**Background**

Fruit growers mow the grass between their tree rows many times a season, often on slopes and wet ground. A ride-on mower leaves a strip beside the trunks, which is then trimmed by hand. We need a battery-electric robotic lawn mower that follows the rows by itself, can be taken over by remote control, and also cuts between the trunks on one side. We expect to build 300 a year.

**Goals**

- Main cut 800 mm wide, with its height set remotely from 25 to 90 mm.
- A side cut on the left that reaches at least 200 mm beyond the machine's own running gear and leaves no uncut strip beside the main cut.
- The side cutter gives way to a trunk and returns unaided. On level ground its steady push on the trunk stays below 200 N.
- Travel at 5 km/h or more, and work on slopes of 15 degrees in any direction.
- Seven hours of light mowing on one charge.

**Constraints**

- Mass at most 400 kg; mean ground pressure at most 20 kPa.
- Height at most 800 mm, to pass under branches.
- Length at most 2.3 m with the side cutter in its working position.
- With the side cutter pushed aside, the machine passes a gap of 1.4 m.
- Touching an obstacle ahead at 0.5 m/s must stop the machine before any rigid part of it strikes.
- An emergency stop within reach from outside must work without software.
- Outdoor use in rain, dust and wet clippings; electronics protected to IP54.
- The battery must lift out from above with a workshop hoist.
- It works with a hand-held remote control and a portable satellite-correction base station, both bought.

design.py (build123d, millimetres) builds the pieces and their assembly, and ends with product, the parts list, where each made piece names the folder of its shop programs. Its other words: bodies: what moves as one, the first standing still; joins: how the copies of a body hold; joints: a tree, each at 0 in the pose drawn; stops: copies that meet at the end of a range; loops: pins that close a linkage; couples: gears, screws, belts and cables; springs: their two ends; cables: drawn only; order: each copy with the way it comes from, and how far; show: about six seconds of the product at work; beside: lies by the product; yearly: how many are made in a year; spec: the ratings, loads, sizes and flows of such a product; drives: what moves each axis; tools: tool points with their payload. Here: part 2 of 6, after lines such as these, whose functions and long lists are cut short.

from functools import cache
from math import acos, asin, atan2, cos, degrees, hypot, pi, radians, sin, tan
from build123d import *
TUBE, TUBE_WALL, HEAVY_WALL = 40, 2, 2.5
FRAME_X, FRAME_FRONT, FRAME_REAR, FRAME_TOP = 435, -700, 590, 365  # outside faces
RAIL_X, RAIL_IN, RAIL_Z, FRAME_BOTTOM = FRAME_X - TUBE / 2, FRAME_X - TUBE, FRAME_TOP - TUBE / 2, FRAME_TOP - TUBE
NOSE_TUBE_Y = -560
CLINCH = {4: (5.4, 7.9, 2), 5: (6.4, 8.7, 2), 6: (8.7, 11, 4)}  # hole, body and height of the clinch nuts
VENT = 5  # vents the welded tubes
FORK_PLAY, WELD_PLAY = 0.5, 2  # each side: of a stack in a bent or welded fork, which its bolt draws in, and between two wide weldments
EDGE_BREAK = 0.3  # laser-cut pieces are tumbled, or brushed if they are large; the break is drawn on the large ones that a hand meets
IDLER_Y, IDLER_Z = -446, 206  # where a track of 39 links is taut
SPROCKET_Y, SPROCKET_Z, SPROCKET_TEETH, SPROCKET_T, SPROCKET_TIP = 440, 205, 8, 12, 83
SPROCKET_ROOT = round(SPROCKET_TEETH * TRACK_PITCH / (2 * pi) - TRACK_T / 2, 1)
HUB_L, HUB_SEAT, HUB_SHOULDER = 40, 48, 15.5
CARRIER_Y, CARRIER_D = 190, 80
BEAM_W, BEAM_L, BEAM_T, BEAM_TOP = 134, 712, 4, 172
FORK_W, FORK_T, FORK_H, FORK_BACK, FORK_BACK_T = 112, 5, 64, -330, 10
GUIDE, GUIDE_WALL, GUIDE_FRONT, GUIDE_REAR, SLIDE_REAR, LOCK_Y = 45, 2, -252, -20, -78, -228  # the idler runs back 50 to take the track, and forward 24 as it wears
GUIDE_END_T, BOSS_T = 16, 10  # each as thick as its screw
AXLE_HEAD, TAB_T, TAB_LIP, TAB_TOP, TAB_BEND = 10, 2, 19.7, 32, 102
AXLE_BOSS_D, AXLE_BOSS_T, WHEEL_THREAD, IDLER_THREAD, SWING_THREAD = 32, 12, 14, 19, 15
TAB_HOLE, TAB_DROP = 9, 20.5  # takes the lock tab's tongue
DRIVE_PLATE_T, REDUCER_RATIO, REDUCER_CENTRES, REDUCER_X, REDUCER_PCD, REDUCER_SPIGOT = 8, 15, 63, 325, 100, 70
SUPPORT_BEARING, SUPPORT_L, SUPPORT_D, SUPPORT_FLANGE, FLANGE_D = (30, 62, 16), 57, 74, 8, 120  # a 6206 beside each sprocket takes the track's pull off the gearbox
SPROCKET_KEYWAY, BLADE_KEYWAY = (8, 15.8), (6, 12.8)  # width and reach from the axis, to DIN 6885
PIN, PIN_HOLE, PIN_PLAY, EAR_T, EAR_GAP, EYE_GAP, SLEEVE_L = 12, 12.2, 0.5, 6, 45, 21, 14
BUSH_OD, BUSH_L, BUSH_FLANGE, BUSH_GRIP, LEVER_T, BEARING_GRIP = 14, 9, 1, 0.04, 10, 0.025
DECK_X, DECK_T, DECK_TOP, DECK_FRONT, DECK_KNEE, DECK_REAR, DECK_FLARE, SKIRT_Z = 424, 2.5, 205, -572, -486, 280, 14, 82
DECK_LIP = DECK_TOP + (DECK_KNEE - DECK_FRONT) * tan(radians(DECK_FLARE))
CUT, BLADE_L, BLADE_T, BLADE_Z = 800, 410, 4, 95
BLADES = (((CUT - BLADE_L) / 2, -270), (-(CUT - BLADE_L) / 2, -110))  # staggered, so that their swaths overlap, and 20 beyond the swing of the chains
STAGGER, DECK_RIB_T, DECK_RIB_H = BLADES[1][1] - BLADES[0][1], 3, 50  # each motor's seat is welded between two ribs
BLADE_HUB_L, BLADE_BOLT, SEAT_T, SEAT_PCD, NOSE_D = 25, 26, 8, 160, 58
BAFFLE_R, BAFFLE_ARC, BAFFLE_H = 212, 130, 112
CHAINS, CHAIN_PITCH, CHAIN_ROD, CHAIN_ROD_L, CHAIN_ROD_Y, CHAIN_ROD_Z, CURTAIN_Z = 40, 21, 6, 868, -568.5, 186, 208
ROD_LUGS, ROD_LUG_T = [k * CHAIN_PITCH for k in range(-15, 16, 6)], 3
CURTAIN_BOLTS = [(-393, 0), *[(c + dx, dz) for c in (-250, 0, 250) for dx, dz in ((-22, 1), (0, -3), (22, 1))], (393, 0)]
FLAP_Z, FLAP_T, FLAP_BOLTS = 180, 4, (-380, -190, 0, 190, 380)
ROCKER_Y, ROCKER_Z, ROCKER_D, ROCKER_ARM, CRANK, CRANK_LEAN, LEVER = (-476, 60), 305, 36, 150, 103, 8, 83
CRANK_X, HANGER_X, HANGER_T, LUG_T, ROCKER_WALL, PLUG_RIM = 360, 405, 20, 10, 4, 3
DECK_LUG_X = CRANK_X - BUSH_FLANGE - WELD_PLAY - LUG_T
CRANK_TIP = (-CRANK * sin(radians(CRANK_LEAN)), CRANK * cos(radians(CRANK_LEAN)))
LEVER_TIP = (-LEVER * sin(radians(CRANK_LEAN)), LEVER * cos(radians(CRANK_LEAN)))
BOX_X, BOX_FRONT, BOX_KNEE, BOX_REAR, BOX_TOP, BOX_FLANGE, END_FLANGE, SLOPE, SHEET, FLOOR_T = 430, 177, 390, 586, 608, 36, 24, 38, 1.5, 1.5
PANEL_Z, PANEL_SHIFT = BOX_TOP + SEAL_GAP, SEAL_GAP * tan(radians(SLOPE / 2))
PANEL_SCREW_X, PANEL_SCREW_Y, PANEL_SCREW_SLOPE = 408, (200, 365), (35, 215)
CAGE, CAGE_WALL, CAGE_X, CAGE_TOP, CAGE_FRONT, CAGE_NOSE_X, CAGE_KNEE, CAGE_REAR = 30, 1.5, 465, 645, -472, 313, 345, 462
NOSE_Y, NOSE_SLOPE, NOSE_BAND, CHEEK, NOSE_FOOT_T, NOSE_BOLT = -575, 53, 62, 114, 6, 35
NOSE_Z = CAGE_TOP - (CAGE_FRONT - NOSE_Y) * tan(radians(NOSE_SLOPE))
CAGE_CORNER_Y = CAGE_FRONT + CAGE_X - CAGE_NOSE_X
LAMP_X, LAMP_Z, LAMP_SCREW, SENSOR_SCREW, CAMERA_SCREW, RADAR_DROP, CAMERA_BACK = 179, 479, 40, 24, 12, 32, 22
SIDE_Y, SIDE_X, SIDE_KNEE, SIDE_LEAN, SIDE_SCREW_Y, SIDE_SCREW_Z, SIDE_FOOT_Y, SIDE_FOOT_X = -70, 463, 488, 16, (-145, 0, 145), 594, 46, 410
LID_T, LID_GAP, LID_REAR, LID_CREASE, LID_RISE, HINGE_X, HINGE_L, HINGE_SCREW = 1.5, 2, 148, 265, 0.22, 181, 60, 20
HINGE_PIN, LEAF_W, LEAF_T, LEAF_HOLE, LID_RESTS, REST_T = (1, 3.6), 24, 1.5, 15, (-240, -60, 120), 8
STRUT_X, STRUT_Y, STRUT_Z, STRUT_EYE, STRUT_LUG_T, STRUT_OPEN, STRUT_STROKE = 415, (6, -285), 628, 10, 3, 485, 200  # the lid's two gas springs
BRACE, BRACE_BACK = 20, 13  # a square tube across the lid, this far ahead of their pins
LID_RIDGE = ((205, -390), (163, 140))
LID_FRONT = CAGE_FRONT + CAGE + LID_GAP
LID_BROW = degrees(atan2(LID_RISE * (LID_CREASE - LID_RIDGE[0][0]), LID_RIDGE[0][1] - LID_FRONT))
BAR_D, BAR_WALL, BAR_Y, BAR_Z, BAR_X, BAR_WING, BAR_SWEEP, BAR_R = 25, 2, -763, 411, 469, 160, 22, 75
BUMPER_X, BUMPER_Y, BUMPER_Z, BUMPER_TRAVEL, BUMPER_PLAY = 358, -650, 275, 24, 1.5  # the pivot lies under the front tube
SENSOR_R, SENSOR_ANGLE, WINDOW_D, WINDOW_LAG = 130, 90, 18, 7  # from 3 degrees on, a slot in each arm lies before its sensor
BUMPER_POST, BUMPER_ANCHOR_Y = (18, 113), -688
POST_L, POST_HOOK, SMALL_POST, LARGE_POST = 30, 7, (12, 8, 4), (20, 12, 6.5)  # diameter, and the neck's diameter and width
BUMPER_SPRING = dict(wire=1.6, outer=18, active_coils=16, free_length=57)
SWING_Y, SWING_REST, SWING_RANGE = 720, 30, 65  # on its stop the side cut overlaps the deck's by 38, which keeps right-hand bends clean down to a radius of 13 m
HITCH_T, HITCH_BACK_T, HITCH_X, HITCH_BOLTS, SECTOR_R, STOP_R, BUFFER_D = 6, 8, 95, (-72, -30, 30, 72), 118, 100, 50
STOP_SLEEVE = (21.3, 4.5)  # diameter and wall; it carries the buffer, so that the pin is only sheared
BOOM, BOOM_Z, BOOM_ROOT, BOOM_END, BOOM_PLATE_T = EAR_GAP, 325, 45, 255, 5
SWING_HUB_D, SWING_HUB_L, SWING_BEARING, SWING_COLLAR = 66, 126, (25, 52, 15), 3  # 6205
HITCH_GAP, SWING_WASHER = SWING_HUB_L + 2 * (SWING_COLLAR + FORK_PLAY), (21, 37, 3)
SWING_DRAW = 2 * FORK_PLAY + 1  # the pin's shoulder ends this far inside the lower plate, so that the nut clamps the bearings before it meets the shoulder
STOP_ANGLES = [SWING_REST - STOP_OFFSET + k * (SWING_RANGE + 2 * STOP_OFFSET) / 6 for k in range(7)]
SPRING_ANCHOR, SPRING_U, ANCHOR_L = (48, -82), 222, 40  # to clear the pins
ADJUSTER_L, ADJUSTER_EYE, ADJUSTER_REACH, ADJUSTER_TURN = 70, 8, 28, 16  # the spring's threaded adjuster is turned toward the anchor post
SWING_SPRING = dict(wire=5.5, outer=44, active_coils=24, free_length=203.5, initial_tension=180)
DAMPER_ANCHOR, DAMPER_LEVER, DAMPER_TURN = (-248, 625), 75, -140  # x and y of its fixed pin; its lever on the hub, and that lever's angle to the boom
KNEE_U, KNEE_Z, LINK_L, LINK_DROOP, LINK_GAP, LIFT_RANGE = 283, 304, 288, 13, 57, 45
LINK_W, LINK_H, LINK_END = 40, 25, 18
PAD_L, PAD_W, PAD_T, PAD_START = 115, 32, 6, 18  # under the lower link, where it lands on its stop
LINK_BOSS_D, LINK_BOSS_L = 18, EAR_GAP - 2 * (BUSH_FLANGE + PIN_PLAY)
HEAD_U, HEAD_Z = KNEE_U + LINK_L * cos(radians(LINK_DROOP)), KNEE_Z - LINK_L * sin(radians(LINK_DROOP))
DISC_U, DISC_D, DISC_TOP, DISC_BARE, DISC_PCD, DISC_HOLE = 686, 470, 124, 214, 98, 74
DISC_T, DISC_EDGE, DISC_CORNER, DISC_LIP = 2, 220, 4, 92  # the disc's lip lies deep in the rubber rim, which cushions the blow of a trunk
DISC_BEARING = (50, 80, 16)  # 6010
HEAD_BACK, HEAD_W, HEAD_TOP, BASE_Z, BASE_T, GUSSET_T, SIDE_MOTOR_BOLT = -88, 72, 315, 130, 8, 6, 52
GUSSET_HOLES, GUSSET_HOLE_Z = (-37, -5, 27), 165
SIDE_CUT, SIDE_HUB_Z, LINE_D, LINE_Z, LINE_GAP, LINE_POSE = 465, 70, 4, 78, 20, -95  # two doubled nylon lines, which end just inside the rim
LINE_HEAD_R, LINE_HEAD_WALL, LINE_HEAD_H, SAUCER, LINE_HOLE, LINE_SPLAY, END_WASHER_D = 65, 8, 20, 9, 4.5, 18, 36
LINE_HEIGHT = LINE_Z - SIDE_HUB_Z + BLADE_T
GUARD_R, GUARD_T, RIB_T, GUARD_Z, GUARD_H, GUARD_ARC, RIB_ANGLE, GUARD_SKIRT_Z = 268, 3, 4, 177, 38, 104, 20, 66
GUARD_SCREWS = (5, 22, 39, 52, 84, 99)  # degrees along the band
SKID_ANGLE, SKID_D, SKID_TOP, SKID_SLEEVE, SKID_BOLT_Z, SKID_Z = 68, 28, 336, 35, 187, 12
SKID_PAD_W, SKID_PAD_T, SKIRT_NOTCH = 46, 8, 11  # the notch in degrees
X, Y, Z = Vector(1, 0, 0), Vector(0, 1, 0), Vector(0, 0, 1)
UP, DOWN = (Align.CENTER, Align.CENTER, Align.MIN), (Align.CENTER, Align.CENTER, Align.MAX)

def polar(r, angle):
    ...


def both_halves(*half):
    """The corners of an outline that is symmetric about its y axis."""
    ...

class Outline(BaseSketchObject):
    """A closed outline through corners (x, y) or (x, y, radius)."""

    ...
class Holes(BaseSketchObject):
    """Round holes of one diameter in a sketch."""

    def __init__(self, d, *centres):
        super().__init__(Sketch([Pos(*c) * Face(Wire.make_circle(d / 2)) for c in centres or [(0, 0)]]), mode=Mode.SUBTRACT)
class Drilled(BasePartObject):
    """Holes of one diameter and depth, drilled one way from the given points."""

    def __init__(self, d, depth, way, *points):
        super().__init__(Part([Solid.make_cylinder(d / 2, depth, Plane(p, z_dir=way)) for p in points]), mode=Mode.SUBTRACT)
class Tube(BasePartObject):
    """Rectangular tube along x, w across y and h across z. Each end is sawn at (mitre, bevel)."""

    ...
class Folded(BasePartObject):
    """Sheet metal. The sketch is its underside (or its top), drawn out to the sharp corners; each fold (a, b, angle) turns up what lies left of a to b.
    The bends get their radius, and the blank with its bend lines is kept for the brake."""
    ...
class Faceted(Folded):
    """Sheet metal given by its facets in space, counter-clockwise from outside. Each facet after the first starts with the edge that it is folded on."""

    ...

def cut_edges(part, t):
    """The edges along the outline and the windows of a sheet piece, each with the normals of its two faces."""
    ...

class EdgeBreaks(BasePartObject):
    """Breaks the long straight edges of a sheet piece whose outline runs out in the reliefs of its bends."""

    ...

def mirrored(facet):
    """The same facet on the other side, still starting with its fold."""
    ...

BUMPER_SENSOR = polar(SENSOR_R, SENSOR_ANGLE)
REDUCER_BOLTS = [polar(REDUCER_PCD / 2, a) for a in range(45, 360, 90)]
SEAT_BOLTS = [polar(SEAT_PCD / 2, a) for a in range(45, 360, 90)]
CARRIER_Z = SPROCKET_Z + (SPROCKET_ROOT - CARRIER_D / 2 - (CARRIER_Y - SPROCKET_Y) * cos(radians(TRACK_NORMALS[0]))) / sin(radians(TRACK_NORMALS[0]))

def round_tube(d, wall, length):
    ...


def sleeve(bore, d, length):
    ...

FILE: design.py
def axle(d, grip, flats, thread):
    """A hexagon-headed axle with an M20 x 1.5 end; its origin is under the head."""
    r, tip = (d - 0.02) / 2, grip + thread
    with BuildPart() as part:
        with BuildSketch():
            RegularPolygon(flats / 2, 6, major_radius=False)
        extrude(amount=AXLE_HEAD)
        with BuildSketch(Plane.XZ):
            Outline((0, 0), (flats * 0.58, 0), (flats * 0.58, AXLE_HEAD - 2), (flats * 0.58 - 3.4, AXLE_HEAD), (0, AXLE_HEAD))
        revolve(axis=Axis.Z, mode=Mode.INTERSECT)
        with BuildSketch(Plane.XZ):
            step = [(r, SWING_DRAW + 0.5 - grip), (r - 0.5, SWING_DRAW - grip), (8.9, SWING_DRAW - grip), (8.9, -2 - grip), (9.99, -2 - grip)] if d > 20 else []
            Outline((0, 0), (r, 0), *step, (9.99, -tip + 1.2), (8.8, -tip), (0, -tip))
        revolve(axis=Axis.Z)
    return part.part


def make_wheel_axle():
    return axle(20, BEAM_W + TAB_T, 30, WHEEL_THREAD)


def make_idler_axle():
    return axle(20, FORK_W + TAB_T, 30, IDLER_THREAD)


def lock_tab(top, *lip):
    tongue = 0.5 - TAB_DROP
    with BuildPart() as tab:  # its tongue hooks into the plate behind; its lip is bent up against the axle's head once that is tight
        with BuildSketch(mode=Mode.PRIVATE) as flat:
            Outline(*both_halves((2.5, tongue - 8), (2.5, -17), (17, -17, 12), (17, 6, 6), (11, 12), (11, top, 2)))
            Holes(20.4)
        Folded(flat.sketch, TAB_T, *lip, ((2.5, tongue), (-2.5, tongue), -90))
    return tab.part


def make_lock_tab():
    return lock_tab(TAB_TOP, ((-11, TAB_LIP), (11, TAB_LIP), TAB_BEND))


def make_fork_cheek():
    h, reach = FORK_H / 2, FORK_BACK - IDLER_Y
    with BuildPart() as cheek:
        with BuildSketch():
            Outline((reach - 56, -h), (reach - 36, 6 - h), (reach, 6 - h), (reach, h), (-28, h, 24), (-28, -h, 24))  # its heel passes over the beam's foot
            Holes(20.3)
            Holes(TAB_HOLE, (0, -TAB_DROP))
        extrude(amount=FORK_T)
    return cheek.part


def make_fork_back():
    w, h = FORK_W / 2 - FORK_T, FORK_H / 2
    with BuildPart() as back:
        with BuildSketch():
            Outline(*both_halves((22, -h), (28, 13 - h), (w, 13 - h), (w, h)))  # its corners pass over the foot's bolt
        extrude(amount=FORK_BACK_T)
    return back.part


def make_idler_slide():
    with BuildPart() as slide:
        Tube(TUBE, TUBE, HEAVY_WALL, SLIDE_REAR - FORK_BACK)
        Drilled(VENT, HEAVY_WALL, Z, (30, 0, -TUBE / 2))
    return slide.part


def make_slide_pad():
    with BuildPart() as pad:
        with BuildSketch():
            RectangleRounded(TUBE - 3, TUBE - 3, 2)
        extrude(amount=6)
    return pad.part


def make_slide_guide():
    with BuildPart() as guide:
        Tube(GUIDE, GUIDE, GUIDE_WALL, GUIDE_REAR - GUIDE_FRONT)
        Drilled(11, GUIDE_WALL, -Z, (LOCK_Y - GUIDE_FRONT, 0, GUIDE / 2))
    return guide.part


def make_guide_end():
    with BuildPart() as plate:
        with BuildSketch():
            RectangleRounded(GUIDE - 2, GUIDE - 2, 2)
            Holes(16)  # M16
        extrude(amount=GUIDE_END_T)
    return plate.part


def make_lock_boss():
    with BuildPart() as boss:
        with BuildSketch():
            Circle(14)
            Holes(10)  # M10
        extrude(amount=BOSS_T)
    return boss.part


def make_carrier_arm():
    drop = CARRIER_Z - BEAM_TOP
    with BuildPart() as arm:
        with BuildSketch():
            Outline((22, -drop), (58, -drop), (58, -drop + 12, 8), (8, 15, 14), (-12, 15, 10), (-19, 0, 14))
            Holes(PIN_HOLE)
        extrude(amount=EAR_T)
    return arm.part


def make_carrier_roller():
    r, half, bore = CARRIER_D / 2, EAR_GAP / 2 - BUSH_FLANGE - PIN_PLAY, BUSH_OD / 2
    with BuildPart() as roller:
        with BuildSketch(Plane.XZ):
            side = [(bore, half - 0.5), (bore + 0.5, half), (14, half), (15, half - 1), (15, 12), (18, 9), (r - 0.5, 9), (r, 8.5)]
            Outline(*side, *[(a, -b) for a, b in reversed(side)])
        revolve(axis=Axis.Z)
    return roller.part


def make_sprocket():
    with BuildPart() as sprocket:
        with BuildSketch():
            Circle(SPROCKET_ROOT)
            with PolarLocations(0, SPROCKET_TEETH):
                Outline((SPROCKET_ROOT - 6, -15), (SPROCKET_TIP, -6, 4), (SPROCKET_TIP, 6, 4), (SPROCKET_ROOT - 6, 15))
            with PolarLocations(0, 6):
                Outline((34, -5, 4), (55, -17, 6), (55, 17, 6), (34, 5, 4), mode=Mode.SUBTRACT)
            Holes(HUB_SEAT + 0.3)
        extrude(amount=SPROCKET_T)
    return sprocket.part


def make_sprocket_hub():
    r = HUB_SEAT / 2
    with BuildPart() as hub:
        with BuildSketch(Plane.XZ):
            Outline((12.5, 0.5), (13, 0), (28, 0), (29, 1), (29, HUB_SHOULDER), (r, HUB_SHOULDER), (r, HUB_L - 1), (r - 1, HUB_L), (13, HUB_L), (12.5, HUB_L - 0.5))
        revolve(axis=Axis.Z)
        Box(*SPROCKET_KEYWAY[::-1], HUB_L, align=(Align.MIN, Align.CENTER, Align.MIN), mode=Mode.SUBTRACT)  # keyway to DIN 6885
    return hub.part


def make_bearing_housing():
    r, spigot, seat, ledge = SUPPORT_D / 2, REDUCER_SPIGOT / 2, (SUPPORT_BEARING[1] - BEARING_GRIP) / 2, SUPPORT_L - SUPPORT_BEARING[2]
    with BuildPart() as housing:  # its bearing centres it on the shaft before the bolts are tightened
        with BuildSketch(Plane.XZ):
            Outline((28, -2.5), (spigot - 0.5, -2.5), (spigot, -2), (spigot, 0), (FLANGE_D / 2, 0), (FLANGE_D / 2, SUPPORT_FLANGE), (r + 1, SUPPORT_FLANGE), (r, SUPPORT_FLANGE + 1), (r, SUPPORT_L - 1),
                    (r - 1, SUPPORT_L), (seat + 0.5, SUPPORT_L), (seat, SUPPORT_L - 0.5), (seat, ledge), (28, ledge))
        revolve(axis=Axis.Z)
        Drilled(11, SUPPORT_FLANGE, Z, *[(*p, 0) for p in REDUCER_BOLTS])
    return housing.part


def make_end_washer():
    with BuildPart() as washer:
        with BuildSketch():
            Circle(END_WASHER_D / 2)
            Holes(10.5)
        extrude(amount=4)
    return washer.part


# ---------------------------------------------------------------- Deck and lift


def make_deck_top():
    x, flare = DECK_X - DECK_T, (DECK_KNEE - DECK_FRONT) / cos(radians(DECK_FLARE))
    lip = DECK_KNEE - flare
    with BuildPart() as deck:
        with BuildSketch(mode=Mode.PRIVATE) as flat:
            Outline(*both_halves((x, lip - 31), (x, DECK_REAR + 45)))
            Holes(9, *[(bx, lip - DECK_LIP + CURTAIN_Z + dz) for bx, dz in CURTAIN_BOLTS])
            Holes(6.6, *[(bx, DECK_REAR + DECK_TOP - FLAP_Z) for bx in FLAP_BOLTS])
            Holes(NOSE_D + 4, *BLADES)
            Holes(11, *[(bx + dx, by + dy) for bx, by in BLADES for dx, dy in SEAT_BOLTS])
        Folded(flat.sketch, DECK_T, ((x, DECK_KNEE), (-x, DECK_KNEE), DECK_FLARE), ((x, lip), (-x, lip), -90 - DECK_FLARE), ((-x, DECK_REAR), (x, DECK_REAR), -90), top=True)
        chamfer(list(cut_edges(deck.part, DECK_T)), EDGE_BREAK)
    return deck.part


def make_deck_side():
    lip, low = DECK_LIP - DECK_TOP, SKIRT_Z - DECK_TOP
    with BuildPart() as side:
        with BuildSketch():
            Outline((DECK_REAR, 0, 4), (DECK_KNEE, 0, 20), (DECK_FRONT - 10, lip + 2, 6), (DECK_FRONT - 10, -32, 8), (-556, -52, 20), (-535, low, 45), (DECK_REAR, low, 20))
            Holes(6.6, (CHAIN_ROD_Y, CHAIN_ROD_Z - DECK_TOP))
        extrude(amount=DECK_T)
        chamfer(list(cut_edges(side.part, DECK_T)), EDGE_BREAK)
    return side.part


def rolled_strip(r, t, height, arc, holes=(), notch=None):
    """A strip rolled about z from the x axis on; holes are (diameter, angle, height), and a notch in its upper edge is (angle, arc, depth)."""
    with BuildPart() as strip:
        with BuildSketch(Plane.XZ):
            Outline((r, 0), (r + t, 0), (r + t, height), (r, height))
        revolve(axis=Axis.Z, revolution_arc=arc)
        for d, angle, z in holes:
            Drilled(d, t + 2, polar(1, angle), (*polar(r - 1, angle), z))
        if notch:
            with BuildSketch(Plane.XY.offset(height)):
                Outline((0, 0), *[polar(2 * r, notch[0] + s * notch[1] / 2) for s in (-1, 1)])
            extrude(amount=-notch[2], mode=Mode.SUBTRACT)
    return strip.part


def make_baffle():
    with BuildPart() as baffle:
        add(rolled_strip(BAFFLE_R, DECK_T, BAFFLE_H, BAFFLE_ARC))
        chamfer(list(cut_edges(baffle.part, DECK_T)), EDGE_BREAK)
    return baffle.part


def make_motor_seat():
    with BuildPart() as seat:
        with BuildSketch():
            RectangleRounded(144, STAGGER - DECK_RIB_T, 16)
            Holes(NOSE_D + 0.4)
            Holes(8, *SEAT_BOLTS)  # M8
        extrude(amount=SEAT_T)
    return seat.part


def deck_rib(half):
    with BuildPart() as rib:
        with BuildSketch():
            Outline(*both_halves((half, 0), (half, 18), (BLADES[0][0] + 40, DECK_RIB_H)))
        extrude(amount=DECK_RIB_T)
    return rib.part


def make_deck_rib():
    return deck_rib(DECK_X - DECK_T)


def make_lug_rib():
    return deck_rib(DECK_LUG_X)


def make_deck_lug():
    drop = ROCKER_Z - DECK_TOP
    with BuildPart() as lug:
        with BuildSketch():
            Outline(*both_halves((36, -drop), (14, 17, 15)))
            Holes(10)  # M10
            Holes(30, (0, 34 - drop))
        extrude(amount=LUG_T)
    return lug.part


def make_curtain_rail():
    x = DECK_X - DECK_T - 1
    with BuildPart() as rail:
        with BuildSketch():
            Outline(*both_halves((x, -30), (x, 2), (x - 18, 20)))
            Holes(9, *CURTAIN_BOLTS)
            with Locations((0, -30)), GridLocations(CHAIN_PITCH, 0, CHAINS, 1):
                SlotOverall(38, 7, rotation=90, mode=Mode.SUBTRACT)
        extrude(amount=DECK_T)
        chamfer(list(cut_edges(rail.part, DECK_T)), EDGE_BREAK)
    return rail.part


def make_rod_lug():
    face, slot = DECK_FRONT - CHAIN_ROD_Y, CHAIN_ROD / 2 + 0.3
    with BuildPart() as lug:  # carries the chain rod between two chains
        with BuildSketch():
            Outline((face, -7.5), (9, -7.5, 4), (9, 7.5, 4), (face, 7.5), (face, slot), (slot, slot, 3), (slot, -slot, 3), (face, -slot))
        extrude(amount=ROD_LUG_T)
    return lug.part


def make_rear_flap():
    with BuildPart() as flap:
        with BuildSketch():
            Outline(*both_halves((DECK_X - 4, SKIRT_Z - FLAP_Z, 10), (DECK_X - 4, 14)))
            Holes(7, *[(x, 0) for x in FLAP_BOLTS])
        extrude(amount=FLAP_T)
    return flap.part


def make_flap_strip():
    with BuildPart() as strip:
        with BuildSketch():
            RectangleRounded(2 * DECK_X - 20, 25, 3)
            Holes(6.6, *[(x, 0) for x in FLAP_BOLTS])
        extrude(amount=DECK_T)
        chamfer(list(cut_edges(strip.part, DECK_T)), EDGE_BREAK)
    return strip.part


BLADE_W, BLADE_EDGE, BEVEL = 50, 120, 25


def bevel_cut(edge, start, end, t):
    """What the wheel takes off the leading edge at y = -edge, from x = start to end. The blades turn clockwise from above, which tightens their bolts."""
    return Solid.extrude(Face(Wire.make_polygon([(start, -edge, 0), (start, -edge, t), (start, t / tan(radians(BEVEL)) - edge, t)])), X * (end - start))


def make_blade():
    with BuildPart() as blade:  # balanced on a cone when its edges are ground
        with BuildSketch():
            Rectangle(BLADE_L, BLADE_W)
            Circle(BLADE_L / 2, mode=Mode.INTERSECT)
            Holes(10.5)
            Holes(8.5, (-BLADE_BOLT, 0), (BLADE_BOLT, 0))
        extrude(amount=BLADE_T)
        with PolarLocations(0, 2):
            add(bevel_cut(BLADE_W / 2, BLADE_L / 2 - BLADE_EDGE, BLADE_L / 2, BLADE_T), mode=Mode.SUBTRACT)
    return blade.part


def make_blade_hub():
    with BuildPart() as hub:
        with BuildSketch(Plane.XZ):
            Outline((10, 0.5), (10.5, 0), (35, 0), (36, 1), (36, 11), (35, 12), (20, 12), (18, 14), (18, BLADE_HUB_L - 1), (17, BLADE_HUB_L), (10.5, BLADE_HUB_L), (10, BLADE_HUB_L - 0.5))
        revolve(axis=Axis.Z)
        Box(*BLADE_KEYWAY[::-1], BLADE_HUB_L, align=(Align.MIN, Align.CENTER, Align.MIN), mode=Mode.SUBTRACT)  # keyway to DIN 6885
        Drilled(8, 12, Z, (0, -BLADE_BOLT, 0), (0, BLADE_BOLT, 0))  # M8
    return hub.part


ROCKER_HALF = HANGER_X - BUSH_FLANGE - WELD_PLAY


def make_rocker_tube():
    with BuildPart() as tube:
        Cylinder(ROCKER_D / 2, 2 * (ROCKER_HALF - PLUG_RIM))
        Hole(ROCKER_D / 2 - ROCKER_WALL)
    return tube.part


def make_rocker_plug():
    r, spigot, bore = ROCKER_D / 2, ROCKER_D / 2 - ROCKER_WALL - 0.1, BUSH_OD / 2
    with BuildPart() as plug:
        with BuildSketch(Plane.XZ):
            Outline((bore + 0.5, 0), (r - 0.5, 0), (r, -0.5), (r, -PLUG_RIM), (spigot, -PLUG_RIM), (spigot, -15), (spigot - 1, -16), (bore, -16), (bore, -0.5))
        revolve(axis=Axis.Z)
    return plug.part


def make_rocker_pivot():
    with BuildPart() as pivot:  # M16 x 1.5
        with BuildSketch():
            RegularPolygon(12, 6, major_radius=False)
        extrude(amount=8)
        with BuildSketch(Plane.XZ):
            Outline((0, 0), (6.8, 0), (6.8, -3), (8, -3), (8, -HANGER_T + 1.2), (6.8, -HANGER_T), (5.98, -HANGER_T), (5.98, -HANGER_T - 13), (5.2, -HANGER_T - 14), (0, -HANGER_T - 14))
        revolve(axis=Axis.Z)
    return pivot.part


def make_bell_crank():
    a, b = CRANK_TIP
    with BuildPart() as crank:
        with BuildSketch():
            Outline((-30, -30, 28), (ROCKER_ARM + 15, -14, 13), (ROCKER_ARM + 15, 14, 13), (20, 22, 15), (a + 12, b + 14, 11), (a - 14, b + 14, 11))
            Holes(ROCKER_D + 0.3)
            Holes(BUSH_OD, (ROCKER_ARM, 0))
            Holes(20, (50, -2), (82, -1))
            Holes(10, CRANK_TIP)  # M10
        extrude(amount=LEVER_T)
    return crank.part


def make_lift_lever():
    a, b = LEVER_TIP
    with BuildPart() as lever:
        with BuildSketch():
            Outline((-24, -25, 20), (30, -25, 20), (a + 13, b + 15, 13), (a - 16, b + 15, 13))
            Holes(ROCKER_D + 0.3)
            Holes(PIN_HOLE, LEVER_TIP)
        extrude(amount=EAR_T)
    return lever.part


ROD_END = {10: (14, 26, 43, 17), 12: (16, 32, 50, 19)}  # ball width, eye, length, flats to ISO 12240-4
ROD_STUD, ROD_FREE = 28, 12  # the free thread takes a jam nut, and leaves 4 mm each way to set the length


def tie_rod(m, d, centres):
    """A rod with a stud for a rod end at each end; its origin is the middle."""
    half = centres / 2 - ROD_END[m][2] - ROD_FREE
    with BuildPart() as rod:
        with BuildSketch(Plane.XZ):
            end = [(d / 2, half - 0.5), (d / 2 - 0.5, half), (m / 2 - 1.3, half), (m / 2 - 1.3, half + 3), (m / 2, half + 3), (m / 2, half + ROD_STUD - 1.2), (m / 2 - 1.2, half + ROD_STUD), (0, half + ROD_STUD)]
            Outline(*end, *[(a, -b) for a, b in reversed(end)])
        revolve(axis=Axis.Z)
    return rod.part


def make_tie_rod():
    return tie_rod(10, 14, ROCKER_Y[1] - ROCKER_Y[0])


def make_upper_link():
    return tie_rod(12, 16, LINK_L)


def pin(grip):
    """A headed pin with a groove for a DIN 6799 clip 9; its origin is under the head."""
    r, g = PIN / 2 - 0.02, grip + PIN_PLAY
    with BuildPart() as part:
        with BuildSketch(Plane.XZ):
            Outline((0, 4), (9, 4), (9, 0), (r, 0), (r, -g), (4.5, -g), (4.5, -g - 1.2), (r, -g - 1.2), (r, -g - 3.2), (r - 0.8, -g - 4), (0, -g - 4))
        revolve(axis=Axis.Z)
    return part.part


LINK_GRIP, EYE_GRIP, STOP_GRIP = EAR_GAP + 2 * EAR_T, EYE_GAP + 2 * EAR_T, HITCH_GAP + 2 * HITCH_T
LONG_GRIP = LINK_GRIP + SLEEVE_L + 16


def make_link_pin():
    return pin(LINK_GRIP)


def make_long_pin():
    return pin(LONG_GRIP)


def make_eye_pin():
    return pin(EYE_GRIP)


def make_stop_pin():
    r, g = PIN / 2, (STOP_GRIP + PIN_PLAY) / 2
    with BuildPart() as part:  # a clip at each end
        with BuildSketch(Plane.XZ):
            end = [(r, g), (4.5, g), (4.5, g + 1.2), (r, g + 1.2), (r, g + 3.2), (r - 0.8, g + 4), (0, g + 4)]
            Outline(*end, *[(a, -b) for a, b in reversed(end)])
        revolve(axis=Axis.Z)
    return part.part


def make_pin_sleeve():
    return sleeve(12.3, 17, SLEEVE_L)


# ---------------------------------------------------------------- Cage and covers

CAGE_Z, CAGE_MID_X, POST_X = CAGE_TOP - CAGE / 2, CAGE_X - CAGE / 2, CAGE_NOSE_X - CAGE / 2
CAGE_MITRE = CAGE / 2 * tan(radians(22.5))
CAGE_LINE = [Vector(CAGE_NOSE_X - CAGE_MITRE, CAGE_FRONT + CAGE / 2, CAGE_Z), Vector(CAGE_MID_X, CAGE_CORNER_Y + CAGE_MITRE, CAGE_Z), Vector(CAGE_MID_X, CAGE_KNEE - CAGE / 2 * tan(radians(SLOPE / 2)), CAGE_Z)]
CAGE_LINE += [Vector(CAGE_MID_X, CAGE_REAR - CAGE / 2, CAGE_Z - (CAGE_REAR - CAGE / 2 - CAGE_LINE[2].Y) * tan(radians(SLOPE))), Vector(CAGE_MID_X, CAGE_REAR - CAGE / 2, RAIL_Z)]
CAGE_RUNS = [(b - a).length for a, b in zip(CAGE_LINE, CAGE_LINE[1:])]
NOSE_TURN = 90 - NOSE_SLOPE
NOSE_KNEE = Vector(POST_X, NOSE_Y + CAGE / 2, NOSE_Z - CAGE / 2 * tan(radians(NOSE_TURN / 2)))
NOSE_UP, NOSE_OUT = Vector(0, *polar(1, NOSE_SLOPE)), Vector(0, *polar(1, NOSE_SLOPE + 90))


def cage_tube(length, start=(0, 0), end=(0, 0), bolt=0):
    with BuildPart() as tube:
        Tube(CAGE, CAGE, CAGE_WALL, length, start, end)
        if bolt:
            Drilled(11, CAGE_WALL, -bolt * Y, (length, bolt * CAGE / 2, 0))
    return tube.part


HINGE_SCREW_X = [s * HINGE_X + k * HINGE_SCREW for s in (-1, 1) for k in (-1, 1)]
BROW_OUT, BROW_SCREW = Vector(0, *polar(1, LID_BROW + 90)), polar(LEAF_HOLE, LID_BROW)


def make_cage_front():
    with BuildPart() as tube:
        Tube(CAGE, CAGE, CAGE_WALL, 2 * CAGE_LINE[0].X, (22.5, 0), (-22.5, 0))
        Drilled(7, CAGE_WALL, -Z, *[(CAGE_LINE[0].X + x, CAGE / 2 - LEAF_HOLE, CAGE / 2) for x in HINGE_SCREW_X])  # for M5 rivet nuts
    return tube.part


def make_cage_corner():
    return cage_tube(CAGE_RUNS[0], (22.5, 0), (-22.5, 0))


def make_cage_left_rail():
    return cage_tube(CAGE_RUNS[1], (22.5, 0), (0, SLOPE / 2))


def make_cage_right_rail():
    return cage_tube(CAGE_RUNS[1], (-22.5, 0), (0, SLOPE / 2))


def make_cage_slope():
    return cage_tube(CAGE_RUNS[2], (0, -SLOPE / 2), (0, 45 - SLOPE / 2))


def make_cage_left_post():
    return cage_tube(CAGE_RUNS[3], (0, SLOPE / 2 - 45), (45, 0), bolt=1)


def make_cage_right_post():
    return cage_tube(CAGE_RUNS[3], (0, SLOPE / 2 - 45), (-45, 0), bolt=-1)


def make_nose_post():
    return cage_tube(NOSE_KNEE.Z - FRAME_TOP - NOSE_FOOT_T, end=(0, NOSE_TURN / 2))


def make_nose_strut():
    return cage_tube((CAGE_FRONT - NOSE_KNEE.Y) / NOSE_UP.Y, (0, -NOSE_TURN / 2), (0, NOSE_SLOPE))


def make_nose_foot():
    with BuildPart() as foot:
        with BuildSketch():
            RectangleRounded(100, 38, 8)
            Holes(9, (-NOSE_BOLT, 0), (NOSE_BOLT, 0))
        extrude(amount=NOSE_FOOT_T)
    return foot.part


def make_nose_panel():
    x, slope = CAGE_NOSE_X, round((CAGE_TOP - NOSE_Z) / NOSE_UP.Z - 2)
    with BuildPart() as panel:
        with BuildSketch(mode=Mode.PRIVATE) as flat:
            Outline(*both_halves((x, -NOSE_BAND), (x, slope)))
            Holes(4.5, *[(a * LAMP_X + b * LAMP_SCREW, LAMP_Z - NOSE_Z) for a in (-1, 1) for b in (-1, 1)])
            Holes(10, *[(a * LAMP_X, LAMP_Z - NOSE_Z) for a in (-1, 1)])
            with Locations((0, 66)):
                RectangleRounded(100, 62, 8, mode=Mode.SUBTRACT)  # behind the sensor pod
        Folded(flat.sketch, SHEET, ((x, 0), (-x, 0), -NOSE_TURN))
        chamfer(list(cut_edges(panel.part, SHEET)), EDGE_BREAK)
    return panel.part


CHEEK_TOP = Vector(CAGE_NOSE_X, CAGE_FRONT, CAGE_TOP - 3)
CHEEK_FOOT = Vector(CAGE_NOSE_X, NOSE_Y + 2, NOSE_Z - 3)
CHEEK_PLANE = Plane(CHEEK_TOP, x_dir=(1, 1, 0), z_dir=(CHEEK_FOOT - CHEEK_TOP).cross(Vector(1, 1, 0)))


def make_nose_cheek():
    foot = CHEEK_PLANE.to_local_coords(CHEEK_FOOT)
    with BuildPart() as cheek:
        with BuildSketch():
            Outline((0, 0), (foot.X, foot.Y, 0.5), (hypot(CHEEK, CHEEK), 0, 0.5))
        extrude(amount=SHEET)
        chamfer(list(cut_edges(cheek.part, SHEET)), EDGE_BREAK)
    return cheek.part


def make_panel_strip():
    with BuildPart() as strip:
        with BuildSketch():
            Outline(*both_halves((165, -12, 5), (165, CAGE_TOP - CAGE - SIDE_SCREW_Z)))
            Holes(CLINCH[6][0], *[(y, 0) for y in SIDE_SCREW_Y])
        extrude(amount=3)
    return strip.part


def make_side_panel():
    top, low = CAGE_TOP - CAGE - 1 - SIDE_KNEE, (SIDE_KNEE - FRAME_TOP) / cos(radians(SIDE_LEAN))
    heel = SIDE_X - low * sin(radians(SIDE_LEAN))
    with BuildPart() as panel:
        with BuildSketch(mode=Mode.PRIVATE) as flat:
            Outline(*both_halves((159, -low - 29, 4), (159, -low + 6), (198, 0), (238, top)))
            Outline(*both_halves((115, -101, 5), (134, -29, 5)), mode=Mode.SUBTRACT)
            Holes(7, *[(y, SIDE_SCREW_Z - SIDE_KNEE) for y in SIDE_SCREW_Y])
            Holes(9, *[(s * SIDE_FOOT_Y, -low - heel + SIDE_FOOT_X) for s in (-1, 1)])
        Folded(flat.sketch, SHEET, ((198, 0), (-198, 0), -SIDE_LEAN), ((159, -low), (-159, -low), SIDE_LEAN - 90), top=True)
        EdgeBreaks(panel.part, SHEET)
    return panel.part


def make_lid():
    (fx, fy, fz), (rx, ry, rz) = [(x, y, LID_RISE * (LID_CREASE - x)) for x, y in LID_RIDGE]
    x, inset, ear, tongue = CAGE_X - CAGE - LID_GAP, (CAGE + LID_GAP) * tan(radians(22.5)), PANEL_Z + SHEET + LID_T - CAGE_TOP, 34
    crown = both_halves((fx, fy, fz), (rx, ry, rz), (118, ry + tongue, rz + tongue * (rz - fz) / (ry - fy)))
    crown = [crown[-1], *crown[:-1]]
    brow = [(fx - 3, fy, fz), (3 - fx, fy, fz), (4 - LID_CREASE, LID_FRONT, 0), (LID_CREASE - 4, LID_FRONT, 0)]
    a, b = PANEL_SCREW_X - 20, PANEL_SCREW_X + 16
    side = [[(rx, ry, rz), (fx, fy, fz), (LID_CREASE, LID_FRONT, 0), (LID_CREASE, LID_REAR, 0)],
            [(LID_CREASE, LID_REAR, 0), (LID_CREASE, LID_FRONT, 0), (CAGE_NOSE_X - inset, LID_FRONT, 0), (x, CAGE_CORNER_Y + inset, 0), (x, LID_REAR, 0)],
            [(a, LID_REAR, 0), (b, LID_REAR, 0), (b, LID_REAR + 20, ear), (a, LID_REAR + 20, ear)],
            [(a, LID_REAR + 20, ear), (b, LID_REAR + 20, ear), (b, PANEL_SCREW_Y[0] + 15, ear), (a, PANEL_SCREW_Y[0] + 15, ear)]]
    holes = [(7, (s * PANEL_SCREW_X, PANEL_SCREW_Y[0], ear)) for s in (-1, 1)] + [(5.5, (hx, LID_FRONT + BROW_SCREW[0], BROW_SCREW[1])) for hx in HINGE_SCREW_X]
    with BuildPart() as lid:
        Faceted(LID_T, crown, brow, *side, *map(mirrored, side), holes=holes, top=True)
        EdgeBreaks(lid.part, LID_T)
    return lid.part

def make_lid_rest():
    with BuildPart() as rest:
        with BuildSketch():
            RectangleRounded(30, 12, 2, align=(Align.CENTER, Align.MAX))
        extrude(amount=REST_T)
    return rest.part


def make_lid_brace():
    with BuildPart() as brace:
        Tube(BRACE, BRACE, LID_T, 2 * STRUT_X)
    return brace.part


def make_strut_lug():
    top, front = CAGE_TOP - LID_T - STRUT_Z, -BRACE_BACK - BRACE - 3
    with BuildPart() as lug:  # it caps the brace
        with BuildSketch():
            Outline((front, top), (front, -11, 4), (11, -11, 8), (20, top))
            Holes(6.4)
        extrude(amount=STRUT_LUG_T)
    return lug.part


def make_strut_boss():
    with BuildPart() as boss:
        with BuildSketch():
            RectangleRounded(32, 18, 4)
            Holes(6)  # M6
        extrude(amount=CAGE_X - CAGE - STRUT_X)
    return boss.part


# ---------------------------------------------------------------- Bump bar


def make_bump_bar():
    wing = Vector(*polar(BAR_WING, BAR_SWEEP))
    with BuildPart() as bar:
        with BuildLine() as path:
            FilletPolyline((-BAR_X - wing.X, wing.Y), (-BAR_X, 0), (BAR_X, 0), (BAR_X + wing.X, wing.Y), radius=BAR_R)
        with BuildSketch(Plane(path.line @ 0, z_dir=path.line % 0)):
            Circle(BAR_D / 2)
            Holes(BAR_D - 2 * BAR_WALL)
        sweep()
    return bar.part


def make_bumper_arm():
    y, z, rest, leg = BAR_Y - BUMPER_Y, BAR_Z - BUMPER_Z, FRAME_TOP - BUMPER_Z, FRAME_FRONT + TUBE + 3 - BUMPER_Y
    heel = [tuple(Vector(NOSE_TUBE_Y - TUBE / 2 - BUMPER_Y, h).rotate(Axis.Z, BUMPER_TRAVEL))[:2] for h in (rest - 30, rest + 1)]  # lands flat on the nose tube
    slot = [polar(SENSOR_R, SENSOR_ANGLE + a) for a in (WINDOW_LAG, BUMPER_TRAVEL + 1)]
    with BuildPart() as arm:
        with BuildSketch():
            Outline((y, z - 19), (-55, rest, 10), (leg, rest, 3), (leg, 44, 10), (-17, 14, 10), (-17, -17, 15), (16, -17, 15), *heel, (heel[1][0], 132, 12), (-42, 158, 25), (y, z + 19))
            Holes(BAR_D + 0.2, (y, z))
            SlotCenterPoint((Vector(slot[0]) + Vector(slot[1])) / 2, slot[0], WINDOW_D, mode=Mode.SUBTRACT)
            Holes(BUSH_OD)
        extrude(amount=LEVER_T)
    return arm.part


def make_bumper_bracket():
    front, rear, low, high = FRAME_FRONT + TUBE - BUMPER_Y, NOSE_TUBE_Y - TUBE / 2 - BUMPER_Y, FRAME_BOTTOM + 4 - BUMPER_Z, FRAME_TOP - 4 - BUMPER_Z
    with BuildPart() as bracket:
        with BuildSketch():
            Outline((front, low - 10), (-16, 14, 10), (-16, -16, 14), (12, -16, 14), (rear, low), (rear, high), (12, SENSOR_R + 15, 12), (-15, SENSOR_R + 15, 12), (-15, high + 20, 4), (front, high + 12))
            Holes(10)  # M10
            Holes(12, BUMPER_SENSOR)  # M12 x 1
            Holes(40, (26, 66))
        extrude(amount=LUG_T)
    return bracket.part


def spring_post(length, d, neck, width):
    r, low, high = d / 2, length - POST_HOOK - width / 2, length - POST_HOOK + width / 2
    with BuildPart() as post:
        with BuildSketch(Plane.XZ):
            Outline((0, 0), (r, 0), (r, low), (neck / 2, low), (neck / 2, high), (r, high), (r, length - 1), (r - 1, length), (0, length))
        revolve(axis=Axis.Z)
    return post.part


HITCH_TOP = BOOM_Z + HITCH_GAP / 2 + HITCH_T


def make_spring_post():
    return spring_post(POST_L, *SMALL_POST)


def make_anchor_post():
    return spring_post(ANCHOR_L, *LARGE_POST)


def spring(sizes, ends):
    """A tension spring at its fitted length: the coils as a tube, and a loop at each end."""
    length, wire, r = (ends[1] - ends[0]).length, sizes["wire"], (sizes["outer"] - sizes["wire"]) / 2
    with BuildPart() as coil:
        with BuildSketch(Plane.XY.offset(1.5 * r)):
            Circle(r + wire / 2)
            Holes(2 * r - wire)
        extrude(amount=length - 3 * r)
        with Locations((0, 0, r), (0, 0, length - r)):
            Torus(r, wire / 2, rotation=(90, 0, 0))
        Box(4 * r, 4 * r, length, align=UP, mode=Mode.INTERSECT)  # the length runs to the middle of the wire
    return coil.part


def hooked(a, b, sizes, post, eye=0):
    """The ends of a spring whose loops lie round the necks of two posts, or of a post and in an eye."""
    way, neck = (Vector(b) - Vector(a)).normalized(), (post[1] + sizes["wire"]) / 2 + 0.3
    return Vector(a) - way * neck, Vector(b) + way * ((sizes["wire"] - eye) / 2 + 0.9 if eye else neck)


BUMPER_SPRING_X, BUMPER_SPRING_Z = BUMPER_X - POST_L + POST_HOOK, BUMPER_Z + BUMPER_POST[1]
BUMPER_POST_Y = BUMPER_Y + BUMPER_POST[0]
BUMPER_HOOKS = [hooked((s * BUMPER_SPRING_X, BUMPER_ANCHOR_Y, BUMPER_SPRING_Z), (s * BUMPER_SPRING_X, BUMPER_POST_Y, BUMPER_SPRING_Z), BUMPER_SPRING, SMALL_POST) for s in (1, -1)]
SWING_SPRING_Z = HITCH_TOP + ANCHOR_L - POST_HOOK
ADJUSTER_WAY = Vector(*polar(1, SWING_REST + ADJUSTER_TURN))
ADJUSTER_AT = Vector(*polar(SPRING_U, SWING_REST)) + (0, SWING_Y, SWING_SPRING_Z) - ADJUSTER_WAY * ADJUSTER_REACH
SPRING_LEVELS = {s: BOOM_Z + s * (SWING_SPRING_Z - BOOM_Z) for s in (1, -1)}
SWING_HOOKS = [hooked((SPRING_ANCHOR[0], SWING_Y + SPRING_ANCHOR[1], z), (ADJUSTER_AT.X, ADJUSTER_AT.Y, z), SWING_SPRING, LARGE_POST, ADJUSTER_EYE) for z in SPRING_LEVELS.values()]


def make_spring_lug():
    with BuildPart() as lug:
        with BuildSketch():
            Outline(*both_halves((18, BOOM_Z + BOOM / 2 - SWING_SPRING_Z), (12, 13, 10)))
            Holes(10.5)
        extrude(amount=LUG_T)
    return lug.part


def make_spring_ear():
    half, foot = SMALL_POST[0] - 2, FRAME_TOP - BUMPER_SPRING_Z
    with BuildPart() as ear:
        with BuildSketch():
            Outline((-half, foot), (half, foot), (half, half, 8), (-half, half, 8))
        extrude(amount=EAR_T)
    return ear.part


def make_bumper_spring():
    return spring(BUMPER_SPRING, BUMPER_HOOKS[0])


def make_swing_spring():
    return spring(SWING_SPRING, SWING_HOOKS[0])


# ---------------------------------------------------------------- Swing arm


def make_hitch_back():
    with BuildPart() as back:
        with BuildSketch():
            RectangleRounded(2 * HITCH_X + 10, STOP_GRIP + 20, 8)
            Holes(13.5, *[(x, RAIL_Z - BOOM_Z) for x in HITCH_BOLTS])
            with Locations((0, -30)):
                RectangleRounded(100, 44, 20, mode=Mode.SUBTRACT)
        extrude(amount=HITCH_BACK_T)
    return back.part


def make_hitch_plate():
    back = FRAME_REAR + HITCH_BACK_T - SWING_Y
    with BuildPart() as plate:
        with BuildSketch():
            with BuildLine():
                rim = ThreePointArc(*[polar(SECTOR_R, a) for a in (STOP_ANGLES[0] - 10, STOP_ANGLES[3], STOP_ANGLES[-1] + 10)])
                Polyline(rim @ 1, (-HITCH_X, back), (HITCH_X, back), rim @ 0)
            make_face()
            Holes(SWING_BEARING[0] + 0.3)
            Holes(PIN_HOLE + 0.1, *[polar(STOP_R, a) for a in STOP_ANGLES])
        extrude(amount=HITCH_T)
    return plate.part


def make_swing_hub():
    r, half, seat, width = SWING_HUB_D / 2, SWING_HUB_L / 2, (SWING_BEARING[1] - BEARING_GRIP) / 2, SWING_BEARING[2]
    with BuildPart() as hub:
        with BuildSketch(Plane.XZ):
            end = [(22.5, half - width), (seat, half - width), (seat, half - 0.5), (seat + 0.5, half), (r - 1, half), (r, half - 1)]
            Outline(*end, *[(a, -b) for a, b in reversed(end)])
        revolve(axis=Axis.Z)
    return hub.part


def make_swing_pin():
    return axle(SWING_BEARING[0], STOP_GRIP, 36, SWING_THREAD)


def make_swing_spacer():
    return sleeve(25.5, 32, SWING_HUB_L - 2 * SWING_BEARING[2])


def make_swing_collar():
    return sleeve(25.5, 32, SWING_COLLAR)


def make_boom():
    with BuildPart() as boom:
        Tube(BOOM, BOOM, HEAVY_WALL, BOOM_END - BOOM_ROOT)
    return boom.part


def make_stop_sleeve():
    return round_tube(*STOP_SLEEVE, HITCH_GAP - 2 * PIN_PLAY)


def make_boom_plate():
    with BuildPart() as plate:
        with BuildSketch():
            Circle(SWING_HUB_D / 2 + 11)
            Outline((20, -36), (70, -17), (140, -17, 8), (140, 17, 8), (70, 17), (20, 36))
            Holes(SWING_HUB_D + 0.3)
        extrude(amount=BOOM_PLATE_T)
    return plate.part


def make_damper_lever():
    with BuildPart() as lever:  # welded to the hub between the boom's plates
        with BuildSketch():
            Outline((20, -22), (DAMPER_LEVER + 15, -15, 14), (DAMPER_LEVER + 15, 15, 14), (20, 22))
            Holes(SWING_HUB_D)
            Holes(10, (DAMPER_LEVER, 0))  # M10
        extrude(amount=LUG_T)
    return lever.part


def make_damper_lug():
    with BuildPart() as lug:  # it laps under the rear tube
        with BuildSketch():
            Outline(*both_halves((28, FRAME_REAR - 30 - DAMPER_ANCHOR[1], 4), (15, 15, 14)))
            Holes(10)  # M10
        extrude(amount=LUG_T)
    return lug.part


def make_knee_plate():
    with BuildPart() as plate:  # its origin is the lower pin; the hook takes a transport strap
        with BuildSketch():
            Outline((-62, 0, 5), (-18, -14, 10), (-14, -40, 8), (22, -70, 6), (52, -26, 6), (18, -12, 8), (16, 28, 6), (50, 20, 4), (62, 44, 5), (76, 40, 5), (70, 18, 4), (84, 16, 5),
                    (96, 54, 10), (-10, 88, 12), (-30, 46, 10), (-62, 40, 5))
            Holes(PIN_HOLE, (0, 0), (0, LINK_GAP))
        extrude(amount=EAR_T)
    return plate.part


def make_jaw_plate():
    with BuildPart() as plate:
        with BuildSketch():
            Rectangle(28, EAR_GAP)
            Holes(10)  # M10
        extrude(amount=BOSS_T)
    return plate.part


def make_lower_link():
    with BuildPart() as link:
        Tube(LINK_W, LINK_H, HEAVY_WALL, LINK_L + 2 * LINK_END)
        Drilled(LINK_BOSS_D + 0.2, LINK_W, Y, (LINK_END, -LINK_W / 2, 0), (LINK_END + LINK_L, -LINK_W / 2, 0))
    return link.part


def make_link_pad():
    with BuildPart() as pad:
        with BuildSketch():
            RectangleRounded(PAD_L, PAD_W, 4, align=(Align.MIN, Align.CENTER))
        extrude(amount=PAD_T)
    return pad.part


def make_link_boss():
    return round_tube(LINK_BOSS_D, (LINK_BOSS_D - BUSH_OD) / 2, LINK_BOSS_L)


# ---------------------------------------------------------------- Side head

BASE_TOP = BASE_Z + BASE_T
SIDE_MOTOR_BOLTS = [(a * SIDE_MOTOR_BOLT, b * SIDE_MOTOR_BOLT) for a in (-1, 1) for b in (-1, 1)]
DISC_SCREWS = [polar(DISC_PCD / 2, a) for a in range(0, 360, 60)]
GUARD_START, GUARD_V = 90 - GUARD_ARC / 2, HEAD_W + RIB_T
GUARD_SCREW_Z, SKID_R = GUARD_Z + GUARD_H / 2, GUARD_R + SKID_PAD_T + SKID_SLEEVE / 2


def make_head_ear():
    back, top = DISC_U + HEAD_BACK - HEAD_U, HEAD_TOP - HEAD_Z
    with BuildPart() as ear:
        with BuildSketch():
            Outline((back, -26), (back, top), (-18, top, 17), (-18, -26, 18))
            Holes(PIN_HOLE, (0, 0), (0, LINK_GAP))
        extrude(amount=EAR_T)
    return ear.part


def make_head_back():
    with BuildPart() as back:
        with BuildSketch():
            Outline(*both_halves((HEAD_W, 0), (HEAD_W, 114, 3), (36, 120, 8), (36, HEAD_TOP - BASE_TOP, 4)))
        extrude(amount=EAR_T)
    return back.part


def make_head_gusset():
    back = HEAD_BACK + EAR_T
    with BuildPart() as gusset:
        with BuildSketch():
            Outline((back, 0), (44, 0), (44, 40, 4), (back, 112))
            Holes(6, *[(u, GUSSET_HOLE_Z - BASE_TOP) for u in GUSSET_HOLES], (GUSSET_HOLES[0], 72))  # M6
            Outline((back + 8, 10, 2), (back + 30, 10, 2), (back + 8, 52, 2), mode=Mode.SUBTRACT)
        extrude(amount=GUSSET_T)
    return gusset.part


def make_head_base():
    w = HEAD_W + 5
    with BuildPart() as base:
        with BuildSketch():
            Outline((HEAD_BACK - 4, -w, 4), (48, -w, 6), (86, -40, 6), (86, 40, 6), (48, w, 6), (HEAD_BACK - 4, w, 4))
            Holes(NOSE_D + 0.4)
            Holes(8, *SIDE_MOTOR_BOLTS)  # M8
        extrude(amount=BASE_T)
    return base.part


DISC_CROWN, DISC_DROP, DISC_BREAK = 70, 10, 0.2


def disc_line(lift):
    """The guard disc's section, lift above its underside, from the hub outward."""
    cone = atan2(DISC_DROP, DISC_EDGE - DISC_T - DISC_CROWN)
    return [(DISC_HOLE / 2, lift), (DISC_CROWN + lift * tan(cone / 2), lift), (DISC_EDGE - DISC_T + lift, lift / cos(cone) - DISC_DROP - lift * tan(cone), DISC_CORNER + lift), (DISC_EDGE - DISC_T + lift, DISC_LIP - DISC_TOP + DISC_T)]


def make_guard_disc():
    with BuildPart() as disc:
        with BuildSketch(Plane.XZ):
            Outline(*disc_line(0), *disc_line(DISC_T)[::-1])
        revolve(axis=Axis.Z)
        chamfer(disc.edges().group_by(Axis.Z)[0].filter_by(GeomType.CIRCLE), DISC_BREAK)  # the trimmed edge is deburred on the mandrel
        Drilled(5.5, DISC_T, Z, *[(*p, 0) for p in DISC_SCREWS])
    return disc.part


def rim_line():
    """The rubber rim's section; it hugs the disc's edge."""
    _, crown, corner, lip = disc_line(DISC_T)
    inner, r = DISC_BARE, DISC_D / 2
    seat = corner[1] + (corner[0] - inner) * (crown[1] - corner[1]) / (corner[0] - crown[0])
    return [(inner, seat), corner, (lip[0], lip[1] - 3), (r, lip[1] - 3, 3), (r, seat + 3, 14), (inner, seat + 3)]


def make_disc_rim():
    with BuildPart() as rim:
        with BuildSketch(Plane.XZ):
            Outline(*rim_line())
        revolve(axis=Axis.Z)
    return rim.part


def make_disc_hub():
    seat, width = (DISC_BEARING[1] - BEARING_GRIP) / 2, DISC_BEARING[2]
    with BuildPart() as hub:
        with BuildSketch(Plane.XZ):
            Outline((seat + 0.5, 0), (56.5, 0), (57, -0.5), (57, -10), (47, -10), (46, -11), (46, -width - 2), (45, -width - 3), (36, -width - 3), (36, -width), (seat, -width), (seat, -0.5))
        revolve(axis=Axis.Z)
        Drilled(5, 10, -Z, *[(*p, 0) for p in DISC_SCREWS])  # M5
    return hub.part


def make_line_head():
    r, inner, pilot = LINE_HEAD_R, LINE_HEAD_R - LINE_HEAD_WALL, END_WASHER_D / 2 + 0.1
    with BuildPart() as head:  # a cup that the hub's washer centres; its saucer rides over mounds and shields the bolts
        with BuildSketch(Plane.XZ):
            Outline((pilot, 0), (38, 0), (38, -SAUCER), (44, -SAUCER), (r, 1), (r, LINE_HEAD_H - 1), (r - 1, LINE_HEAD_H), (inner, LINE_HEAD_H), (inner, BLADE_T), (pilot + 0.5, BLADE_T), (pilot, BLADE_T - 0.5))
        revolve(axis=Axis.Z)
        Drilled(8.5, BLADE_T, Z, (-BLADE_BOLT, 0, 0), (BLADE_BOLT, 0, 0))
        for angle in (-LINE_SPLAY, LINE_SPLAY):
            Drilled(LINE_HOLE, 2 * r, polar(1, angle), (*polar(-r, angle), LINE_HEIGHT))
    return head.part


def make_cutting_line():
    half, bight = LINE_GAP / 2, LINE_HEAD_R - LINE_HEAD_WALL - 1
    tip = (SIDE_CUT ** 2 / 4 - (half + LINE_D / 2) ** 2) ** 0.5
    with BuildPart() as line:  # its ends are pushed out through two splayed holes, in which it jams; at rest they curl together
        with BuildLine() as path:
            for s in (-1, 1):
                FilletPolyline(polar(bight, s * LINE_SPLAY), polar(LINE_HEAD_R + 25, s * LINE_SPLAY), (tip, s * half), radius=80)
            ThreePointArc(polar(bight, LINE_SPLAY), (bight * tan(radians(45 - LINE_SPLAY / 2)), 0), polar(bight, -LINE_SPLAY))
        wire = Wire(path.edges())
        with BuildSketch(Plane(wire @ 0, z_dir=wire % 0)):
            Circle(LINE_D / 2)
        sweep(path=wire)
    return line.part


def make_guard_frame():
    knee = GUARD_V / tan(radians(GUARD_START))
    tip, bolt = knee + GUARD_R - GUARD_T - 0.1 - hypot(knee, GUARD_V), GUSSET_HOLE_Z - GUARD_Z
    with BuildPart() as frame:
        with BuildSketch(mode=Mode.PRIVATE) as flat:
            Outline(*both_halves((55, bolt - 13, 6), (70, 0, 6), (tip, 0), (tip, GUARD_H)))
            Holes(6.6, *[(u, bolt) for u in GUSSET_HOLES])
        Folded(flat.sketch, RIB_T, ((knee, GUARD_H), (knee, 0), -GUARD_START), ((-knee, 0), (-knee, GUARD_H), -GUARD_START))
        chamfer([edge for edge in cut_edges(frame.part, RIB_T) if abs(edge.length - GUARD_H) > 0.01], EDGE_BREAK)  # its ends are welded to the band
    return frame.part


RIB_START = GUARD_V / cos(radians(RIB_ANGLE)) + RIB_T / 2 * tan(radians(RIB_ANGLE))


def make_guard_rib():
    with BuildPart() as rib:
        with BuildSketch():
            Rectangle(GUARD_R - GUARD_T - RIB_START - 0.1, GUARD_H, align=Align.MIN)
        extrude(amount=RIB_T)
    return rib.part


def guard_holes(d, foot):
    """Screw holes of the band, or of the skirt whose lower edge is at foot."""
    return [(d, a, GUARD_SCREW_Z - foot) for a in GUARD_SCREWS]


def make_guard_band():
    with BuildPart() as band:
        add(rolled_strip(GUARD_R - GUARD_T, GUARD_T, GUARD_H, GUARD_ARC, guard_holes(6.6, GUARD_Z)))
        chamfer(band.edges().filter_by(GeomType.CIRCLE), EDGE_BREAK)  # its ends are welded to the frame
    return band.part


GUARD_SKIRT = (GUARD_R, FLAP_T, GUARD_Z + GUARD_H - GUARD_SKIRT_Z, GUARD_ARC, guard_holes(7, GUARD_SKIRT_Z), (SKID_ANGLE, SKIRT_NOTCH, GUARD_H + 1))


def make_guard_skirt():
    return rolled_strip(*GUARD_SKIRT)


def make_skid_hanger():
    with BuildPart() as hanger:
        with BuildSketch():
            RectangleRounded(SKID_PAD_W, GUARD_H, 3)
        extrude(amount=SKID_PAD_T)
    return hanger.part


def make_skid_sleeve():
    with BuildPart() as tube:
        Tube(SKID_SLEEVE, SKID_SLEEVE, 3, 56)
        Drilled(8.5, SKID_SLEEVE, Y, (28, -SKID_SLEEVE / 2, 0))
    return tube.part


SKID_H = 16
